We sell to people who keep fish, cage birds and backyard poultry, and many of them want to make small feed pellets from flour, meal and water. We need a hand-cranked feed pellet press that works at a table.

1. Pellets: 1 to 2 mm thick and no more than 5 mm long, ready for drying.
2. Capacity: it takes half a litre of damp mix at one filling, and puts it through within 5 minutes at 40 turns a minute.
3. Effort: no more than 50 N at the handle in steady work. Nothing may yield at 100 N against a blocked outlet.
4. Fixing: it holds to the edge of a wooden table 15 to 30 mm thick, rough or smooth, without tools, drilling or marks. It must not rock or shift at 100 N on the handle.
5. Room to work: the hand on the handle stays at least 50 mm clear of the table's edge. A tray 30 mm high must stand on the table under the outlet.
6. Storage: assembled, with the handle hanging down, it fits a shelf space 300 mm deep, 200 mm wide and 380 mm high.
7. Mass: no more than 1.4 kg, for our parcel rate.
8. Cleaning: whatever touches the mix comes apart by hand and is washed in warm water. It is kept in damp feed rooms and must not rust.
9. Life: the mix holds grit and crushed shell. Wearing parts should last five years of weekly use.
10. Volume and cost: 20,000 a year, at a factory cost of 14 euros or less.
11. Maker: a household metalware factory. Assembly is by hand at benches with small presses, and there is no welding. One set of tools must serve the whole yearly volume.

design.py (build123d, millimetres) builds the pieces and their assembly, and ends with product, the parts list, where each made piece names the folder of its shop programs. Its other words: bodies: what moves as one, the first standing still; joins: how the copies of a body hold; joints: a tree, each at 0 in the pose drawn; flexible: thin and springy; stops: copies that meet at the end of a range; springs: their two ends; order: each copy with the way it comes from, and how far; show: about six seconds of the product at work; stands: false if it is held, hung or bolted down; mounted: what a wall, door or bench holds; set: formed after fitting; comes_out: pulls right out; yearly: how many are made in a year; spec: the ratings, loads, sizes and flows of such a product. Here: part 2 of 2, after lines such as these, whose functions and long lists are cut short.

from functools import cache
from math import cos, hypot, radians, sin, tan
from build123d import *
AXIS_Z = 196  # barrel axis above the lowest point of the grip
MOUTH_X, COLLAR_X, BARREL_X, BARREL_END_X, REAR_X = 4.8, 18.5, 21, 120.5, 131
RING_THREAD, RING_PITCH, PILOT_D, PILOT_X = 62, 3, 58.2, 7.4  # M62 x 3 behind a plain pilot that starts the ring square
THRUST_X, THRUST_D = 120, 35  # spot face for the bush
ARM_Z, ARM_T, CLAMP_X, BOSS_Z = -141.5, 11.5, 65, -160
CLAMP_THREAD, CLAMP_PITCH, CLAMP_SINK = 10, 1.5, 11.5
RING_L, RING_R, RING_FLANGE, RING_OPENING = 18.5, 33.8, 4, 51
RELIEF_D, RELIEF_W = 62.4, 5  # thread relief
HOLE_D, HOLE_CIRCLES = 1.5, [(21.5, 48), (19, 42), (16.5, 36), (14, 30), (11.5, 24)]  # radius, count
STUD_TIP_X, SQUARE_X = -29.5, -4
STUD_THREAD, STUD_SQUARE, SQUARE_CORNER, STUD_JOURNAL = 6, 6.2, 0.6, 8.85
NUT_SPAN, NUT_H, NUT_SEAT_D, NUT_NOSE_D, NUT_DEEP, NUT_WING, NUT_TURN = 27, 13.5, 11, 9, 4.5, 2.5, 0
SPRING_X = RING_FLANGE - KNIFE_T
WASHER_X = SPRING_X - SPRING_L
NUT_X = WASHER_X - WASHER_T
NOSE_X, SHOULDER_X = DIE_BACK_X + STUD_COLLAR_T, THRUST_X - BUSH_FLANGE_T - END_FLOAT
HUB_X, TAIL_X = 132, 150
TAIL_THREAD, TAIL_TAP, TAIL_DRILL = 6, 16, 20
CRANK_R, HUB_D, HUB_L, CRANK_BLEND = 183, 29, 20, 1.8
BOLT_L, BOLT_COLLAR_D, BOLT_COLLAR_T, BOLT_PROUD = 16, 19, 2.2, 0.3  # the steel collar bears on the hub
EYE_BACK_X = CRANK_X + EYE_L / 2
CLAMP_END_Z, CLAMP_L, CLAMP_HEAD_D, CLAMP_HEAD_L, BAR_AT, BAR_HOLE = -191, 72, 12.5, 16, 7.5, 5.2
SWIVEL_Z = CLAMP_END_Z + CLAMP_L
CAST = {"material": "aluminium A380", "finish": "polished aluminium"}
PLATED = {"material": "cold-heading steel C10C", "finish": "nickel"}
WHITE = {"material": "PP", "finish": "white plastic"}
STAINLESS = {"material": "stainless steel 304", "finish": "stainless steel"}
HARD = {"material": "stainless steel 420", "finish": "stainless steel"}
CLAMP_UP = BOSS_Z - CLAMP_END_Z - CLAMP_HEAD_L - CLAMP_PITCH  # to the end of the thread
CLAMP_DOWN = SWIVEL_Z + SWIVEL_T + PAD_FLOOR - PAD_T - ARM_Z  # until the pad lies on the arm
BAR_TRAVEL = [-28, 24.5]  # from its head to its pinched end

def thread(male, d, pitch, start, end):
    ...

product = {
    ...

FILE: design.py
    "pieces": {
        "Body": {"folder": "body", **CAST, "threads": [thread(True, RING_THREAD, RING_PITCH, [PILOT_X, 0, 0], [COLLAR_X, 0, 0]),
                                                       thread(False, CLAMP_THREAD, CLAMP_PITCH, [CLAMP_X, 0, BOSS_Z], [CLAMP_X, 0, ARM_Z])]},
        "Ring": {"folder": "ring", **CAST, "threads": [thread(False, RING_THREAD, RING_PITCH, [0, 0, RING_FLANGE + RELIEF_W], [0, 0, RING_L])]},
        "Crank": {"folder": "crank", **CAST},
        # Its alloy is A356-T6, heat treated before machining
        "Feed screw": {"folder": "feed_screw", "material": "aluminium A356", "finish": "aluminium",
                       "threads": [thread(False, TAIL_THREAD, 1, [0, 0, TAIL_X - NOSE_X], [0, 0, TAIL_X - NOSE_X - TAIL_TAP])]},
        "Stud": {"folder": "stud", **HARD, "threads": [thread(True, STUD_THREAD, 1, [0, 0, STUD_TIP_X], [0, 0, SQUARE_X - 1])]},
        "Die plate": {"folder": "die_plate", **HARD},
        "Knife": {"folder": "knife", **HARD},
        "Knife spring": {"folder": "knife_spring", **STAINLESS},
        "Grip axle": {"folder": "grip_axle", **PLATED, "set": True},
        "Clamp screw": {"folder": "clamp_screw", **PLATED,
                        "threads": [thread(True, CLAMP_THREAD, CLAMP_PITCH, [0, 0, CLAMP_HEAD_L + CLAMP_PITCH], [0, 0, CLAMP_L])]},
        "T-bar": {"folder": "t_bar", **PLATED, "set": True},
        "Swivel washer": {"folder": "swivel_washer", "material": "steel DC01", "finish": "zinc steel"},
        "Hopper": {"folder": "hopper", **WHITE},
        "Chute": {"folder": "chute", **WHITE, "flexible": True},
        "Grip": {"folder": "grip", **WHITE},
        "Thumb screw paddle": {"folder": "paddle", **WHITE},
        "Pressure pad": {"folder": "pressure_pad", **WHITE},
        "Jaw cover": {"folder": "jaw_cover", "material": "TPE", "finish": "white plastic"},
        "Bush": {"folder": "bush", "material": "acetal (POM)", "finish": "white plastic"},
        "Thumb screw bolt": {"folder": "thumb_bolt", **PLATED, "threads": [thread(True, TAIL_THREAD, 1, [0, 0, -BOLT_L], [0, 0, -1])]},
        "Washer": {"bought": "plain washer M6, NF E 25-513 M, 6.4 x 14 x 1.2, stainless steel", **STAINLESS, "grams": 1.2},
        "Wing nut": {"bought": "wing nut, American form, M6, span 27, stainless steel", **STAINLESS, "grams": 4.5,
                     "threads": [thread(False, STUD_THREAD, 1, [0, 0, 0], [0, 0, NUT_DEEP])]},
        "E-clip": {"bought": "DIN6799 5", **STAINLESS},
    },
    "bodies": {
        "frame": ["Body-1", "Bush-1", "Die plate-1", "Ring-1", "Jaw cover-1", "Hopper-1", "Chute-1"],  # the ring unscrews for cleaning
        # The knife floats on the stud's square, and paste pushes the screw back onto the bush
        "screw": ["Feed screw-1", "Stud-1", "Knife-1", "Crank-1", "Thumb screw paddle-1", "Thumb screw bolt-1", "Grip axle-1"],
        "nut": ["Wing nut-1", "Washer-1"],  # the washer is loose, and the spring keeps it against the nut
        "grip": ["Grip-1"],
        "clamp": ["Clamp screw-1", "E-clip-1"],
        "bar": ["T-bar-1"],
        "pad": ["Swivel washer-1", "Pressure pad-1"],
    },
    "joins": [
        ["Bush-1", "Body-1", "press"],
        ["Jaw cover-1", "Body-1", "snap"],
        ["Hopper-1", "Body-1", "press"],  # a push fit on eight ribs, pulled off by hand for washing
        ["Chute-1", "Body-1", "clamp"],  # its own springy ears clasp the barrel
        ["Chute-1", "Body-1", "snap"],  # and their barbs catch in its notches, until an ear is lifted
        ["Stud-1", "Feed screw-1", "press"],
        ["E-clip-1", "Clamp screw-1", "snap"],
        ["Grip axle-1", "Crank-1", "press"],
        ["Grip axle-1", "Crank-1", "stake"],
        ["Thumb screw paddle-1", "Thumb screw bolt-1", "overmould"],
        ["Pressure pad-1", "Swivel washer-1", "snap"],
    ],
    "joints": [
        {"name": "crank", "type": "hinge", "on": "frame", "moves": "screw", "at": [THRUST_X, 0, AXIS_Z], "axis": [-1, 0, 0]},
        {"name": "grip", "type": "hinge", "on": "screw", "moves": "grip", "at": [EYE_BACK_X, 0, AXIS_Z - CRANK_R], "axis": [-1, 0, 0]},
        # From off the stud, for cleaning, to a nearly solid spring
        {"name": "preload", "type": "screw", "on": "screw", "moves": "nut", "at": [NUT_X, 0, AXIS_Z], "axis": [1, 0, 0], "pitch": 1,
         "range": [(STUD_TIP_X - NUT_X) * 360, 2 * 360], "comes_out": True},
        {"name": "clamp", "type": "screw", "on": "frame", "moves": "clamp", "at": [CLAMP_X, 0, AXIS_Z + ARM_Z], "axis": [0, 0, 1],
         "pitch": CLAMP_PITCH, "range": [-CLAMP_DOWN / CLAMP_PITCH * 360, CLAMP_UP / CLAMP_PITCH * 360]},
        {"name": "swivel", "type": "hinge", "on": "clamp", "moves": "pad", "at": [CLAMP_X, 0, AXIS_Z + SWIVEL_Z], "axis": [0, 0, 1]},
        # The bar also spins freely in its hole
        {"name": "bar", "type": "slide", "on": "clamp", "moves": "bar", "at": [CLAMP_X, 0, AXIS_Z + CLAMP_END_Z + BAR_AT], "axis": [1, 0, 0],
         "range": BAR_TRAVEL},
    ],
    "springs": [{"copy": "Knife spring-1", "from": ["screw", [SPRING_X, 0, AXIS_Z]], "to": ["nut", [WASHER_X, 0, AXIS_Z]]}],
    "order": [
        {"put": ["Body-1"]},
        {"put": ["Bush-1"], "from": [-1, 0, 0], "travel": 130},
        {"put": ["Jaw cover-1"], "path": [[0, 0, -10], [-60, 0, 0]]},
        {"group": "clamp screw", "steps": [{"put": ["Clamp screw-1"]}, {"put": ["T-bar-1"], "from": [1, 0, 0], "travel": 50}]},
        {"put": ["@clamp screw"], "from": [0, 0, -1], "travel": 50},
        {"put": ["Swivel washer-1"], "path": [[0, 0, 8], [-60, 0, 0]]},
        {"put": ["E-clip-1"], "from": [-1, 0, 0], "travel": 30},
        {"put": ["Pressure pad-1"], "path": [[0, 0, 8], [-60, 0, 0]]},
        {"group": "feed screw", "steps": [{"put": ["Feed screw-1"]}, {"put": ["Stud-1"], "from": [-1, 0, 0], "travel": 30}]},
        {"put": ["@feed screw"], "from": [-1, 0, 0], "travel": 150},
        {"put": ["Die plate-1"], "from": [-1, 0, 0], "travel": 40},
        {"put": ["Ring-1"], "from": [-1, 0, 0], "travel": 50},
        {"put": ["Knife-1"], "from": [-1, 0, 0], "travel": 40},
        {"put": ["Knife spring-1"], "from": [-1, 0, 0], "travel": 35},
        {"put": ["Washer-1"], "from": [-1, 0, 0], "travel": 20},
        {"put": ["Wing nut-1"], "from": [-1, 0, 0], "travel": 20},
        {"group": "crank", "steps": [{"put": ["Crank-1"]},
                                     {"group": "handle", "steps": [{"put": ["Grip-1"]}, {"put": ["Grip axle-1"], "from": [1, 0, 0], "travel": 100}]},
                                     {"put": ["@handle"], "from": [1, 0, 0], "travel": 20}]},
        {"put": ["@crank"], "from": [1, 0, 0], "travel": 25},
        # The paddle is moulded round the bolt's head, not pushed on
        {"group": "thumb screw", "steps": [{"put": ["Thumb screw bolt-1"]}, {"put": ["Thumb screw paddle-1"], "from": [1, 0, 0], "travel": 10}]},
        {"put": ["@thumb screw"], "from": [1, 0, 0], "travel": 20},
        {"put": ["Chute-1"], "from": [0, 0, -1], "travel": 50},
        {"put": ["Hopper-1"], "from": [0, 0, 1], "travel": 30},
    ],
    "show": [{"move": {"clamp": 720, "swivel": -720}, "seconds": 1.5}, {"move": {"preload": 360}, "seconds": 0.8},
             {"move": {"crank": 1080, "grip": -1080}, "seconds": 4, "steady": True}],
    "stops": [{"joint": "clamp", "at": -CLAMP_DOWN / CLAMP_PITCH * 360, "between": ["Pressure pad-1", "Body-1"]},
              *[{"joint": "bar", "at": end, "between": ["T-bar-1", "Clamp screw-1"]} for end in BAR_TRAVEL]],
    "spec": {
        "size": [256, 151, 312], "grams": 1220,
        "loads": [{"joint": "crank", "newtons": 100}],  # against a blocked die; steady work takes up to 50
        "work": [{"drive": "clamp", "by": "hand", "out": "clamp", "newtons": 1200}],
        "flows": [{"of": "feed paste", "in": [80, 0, AXIS_Z + 50], "out": [RING_FLANGE + 0.5, 0, AXIS_Z + HOLE_CIRCLES[2][0]], "bore": HOLE_D}],
    },
    "stands": False,
    "mounted": ["Body-1"],  # by its own clamp, on a table that isn't drawn
}
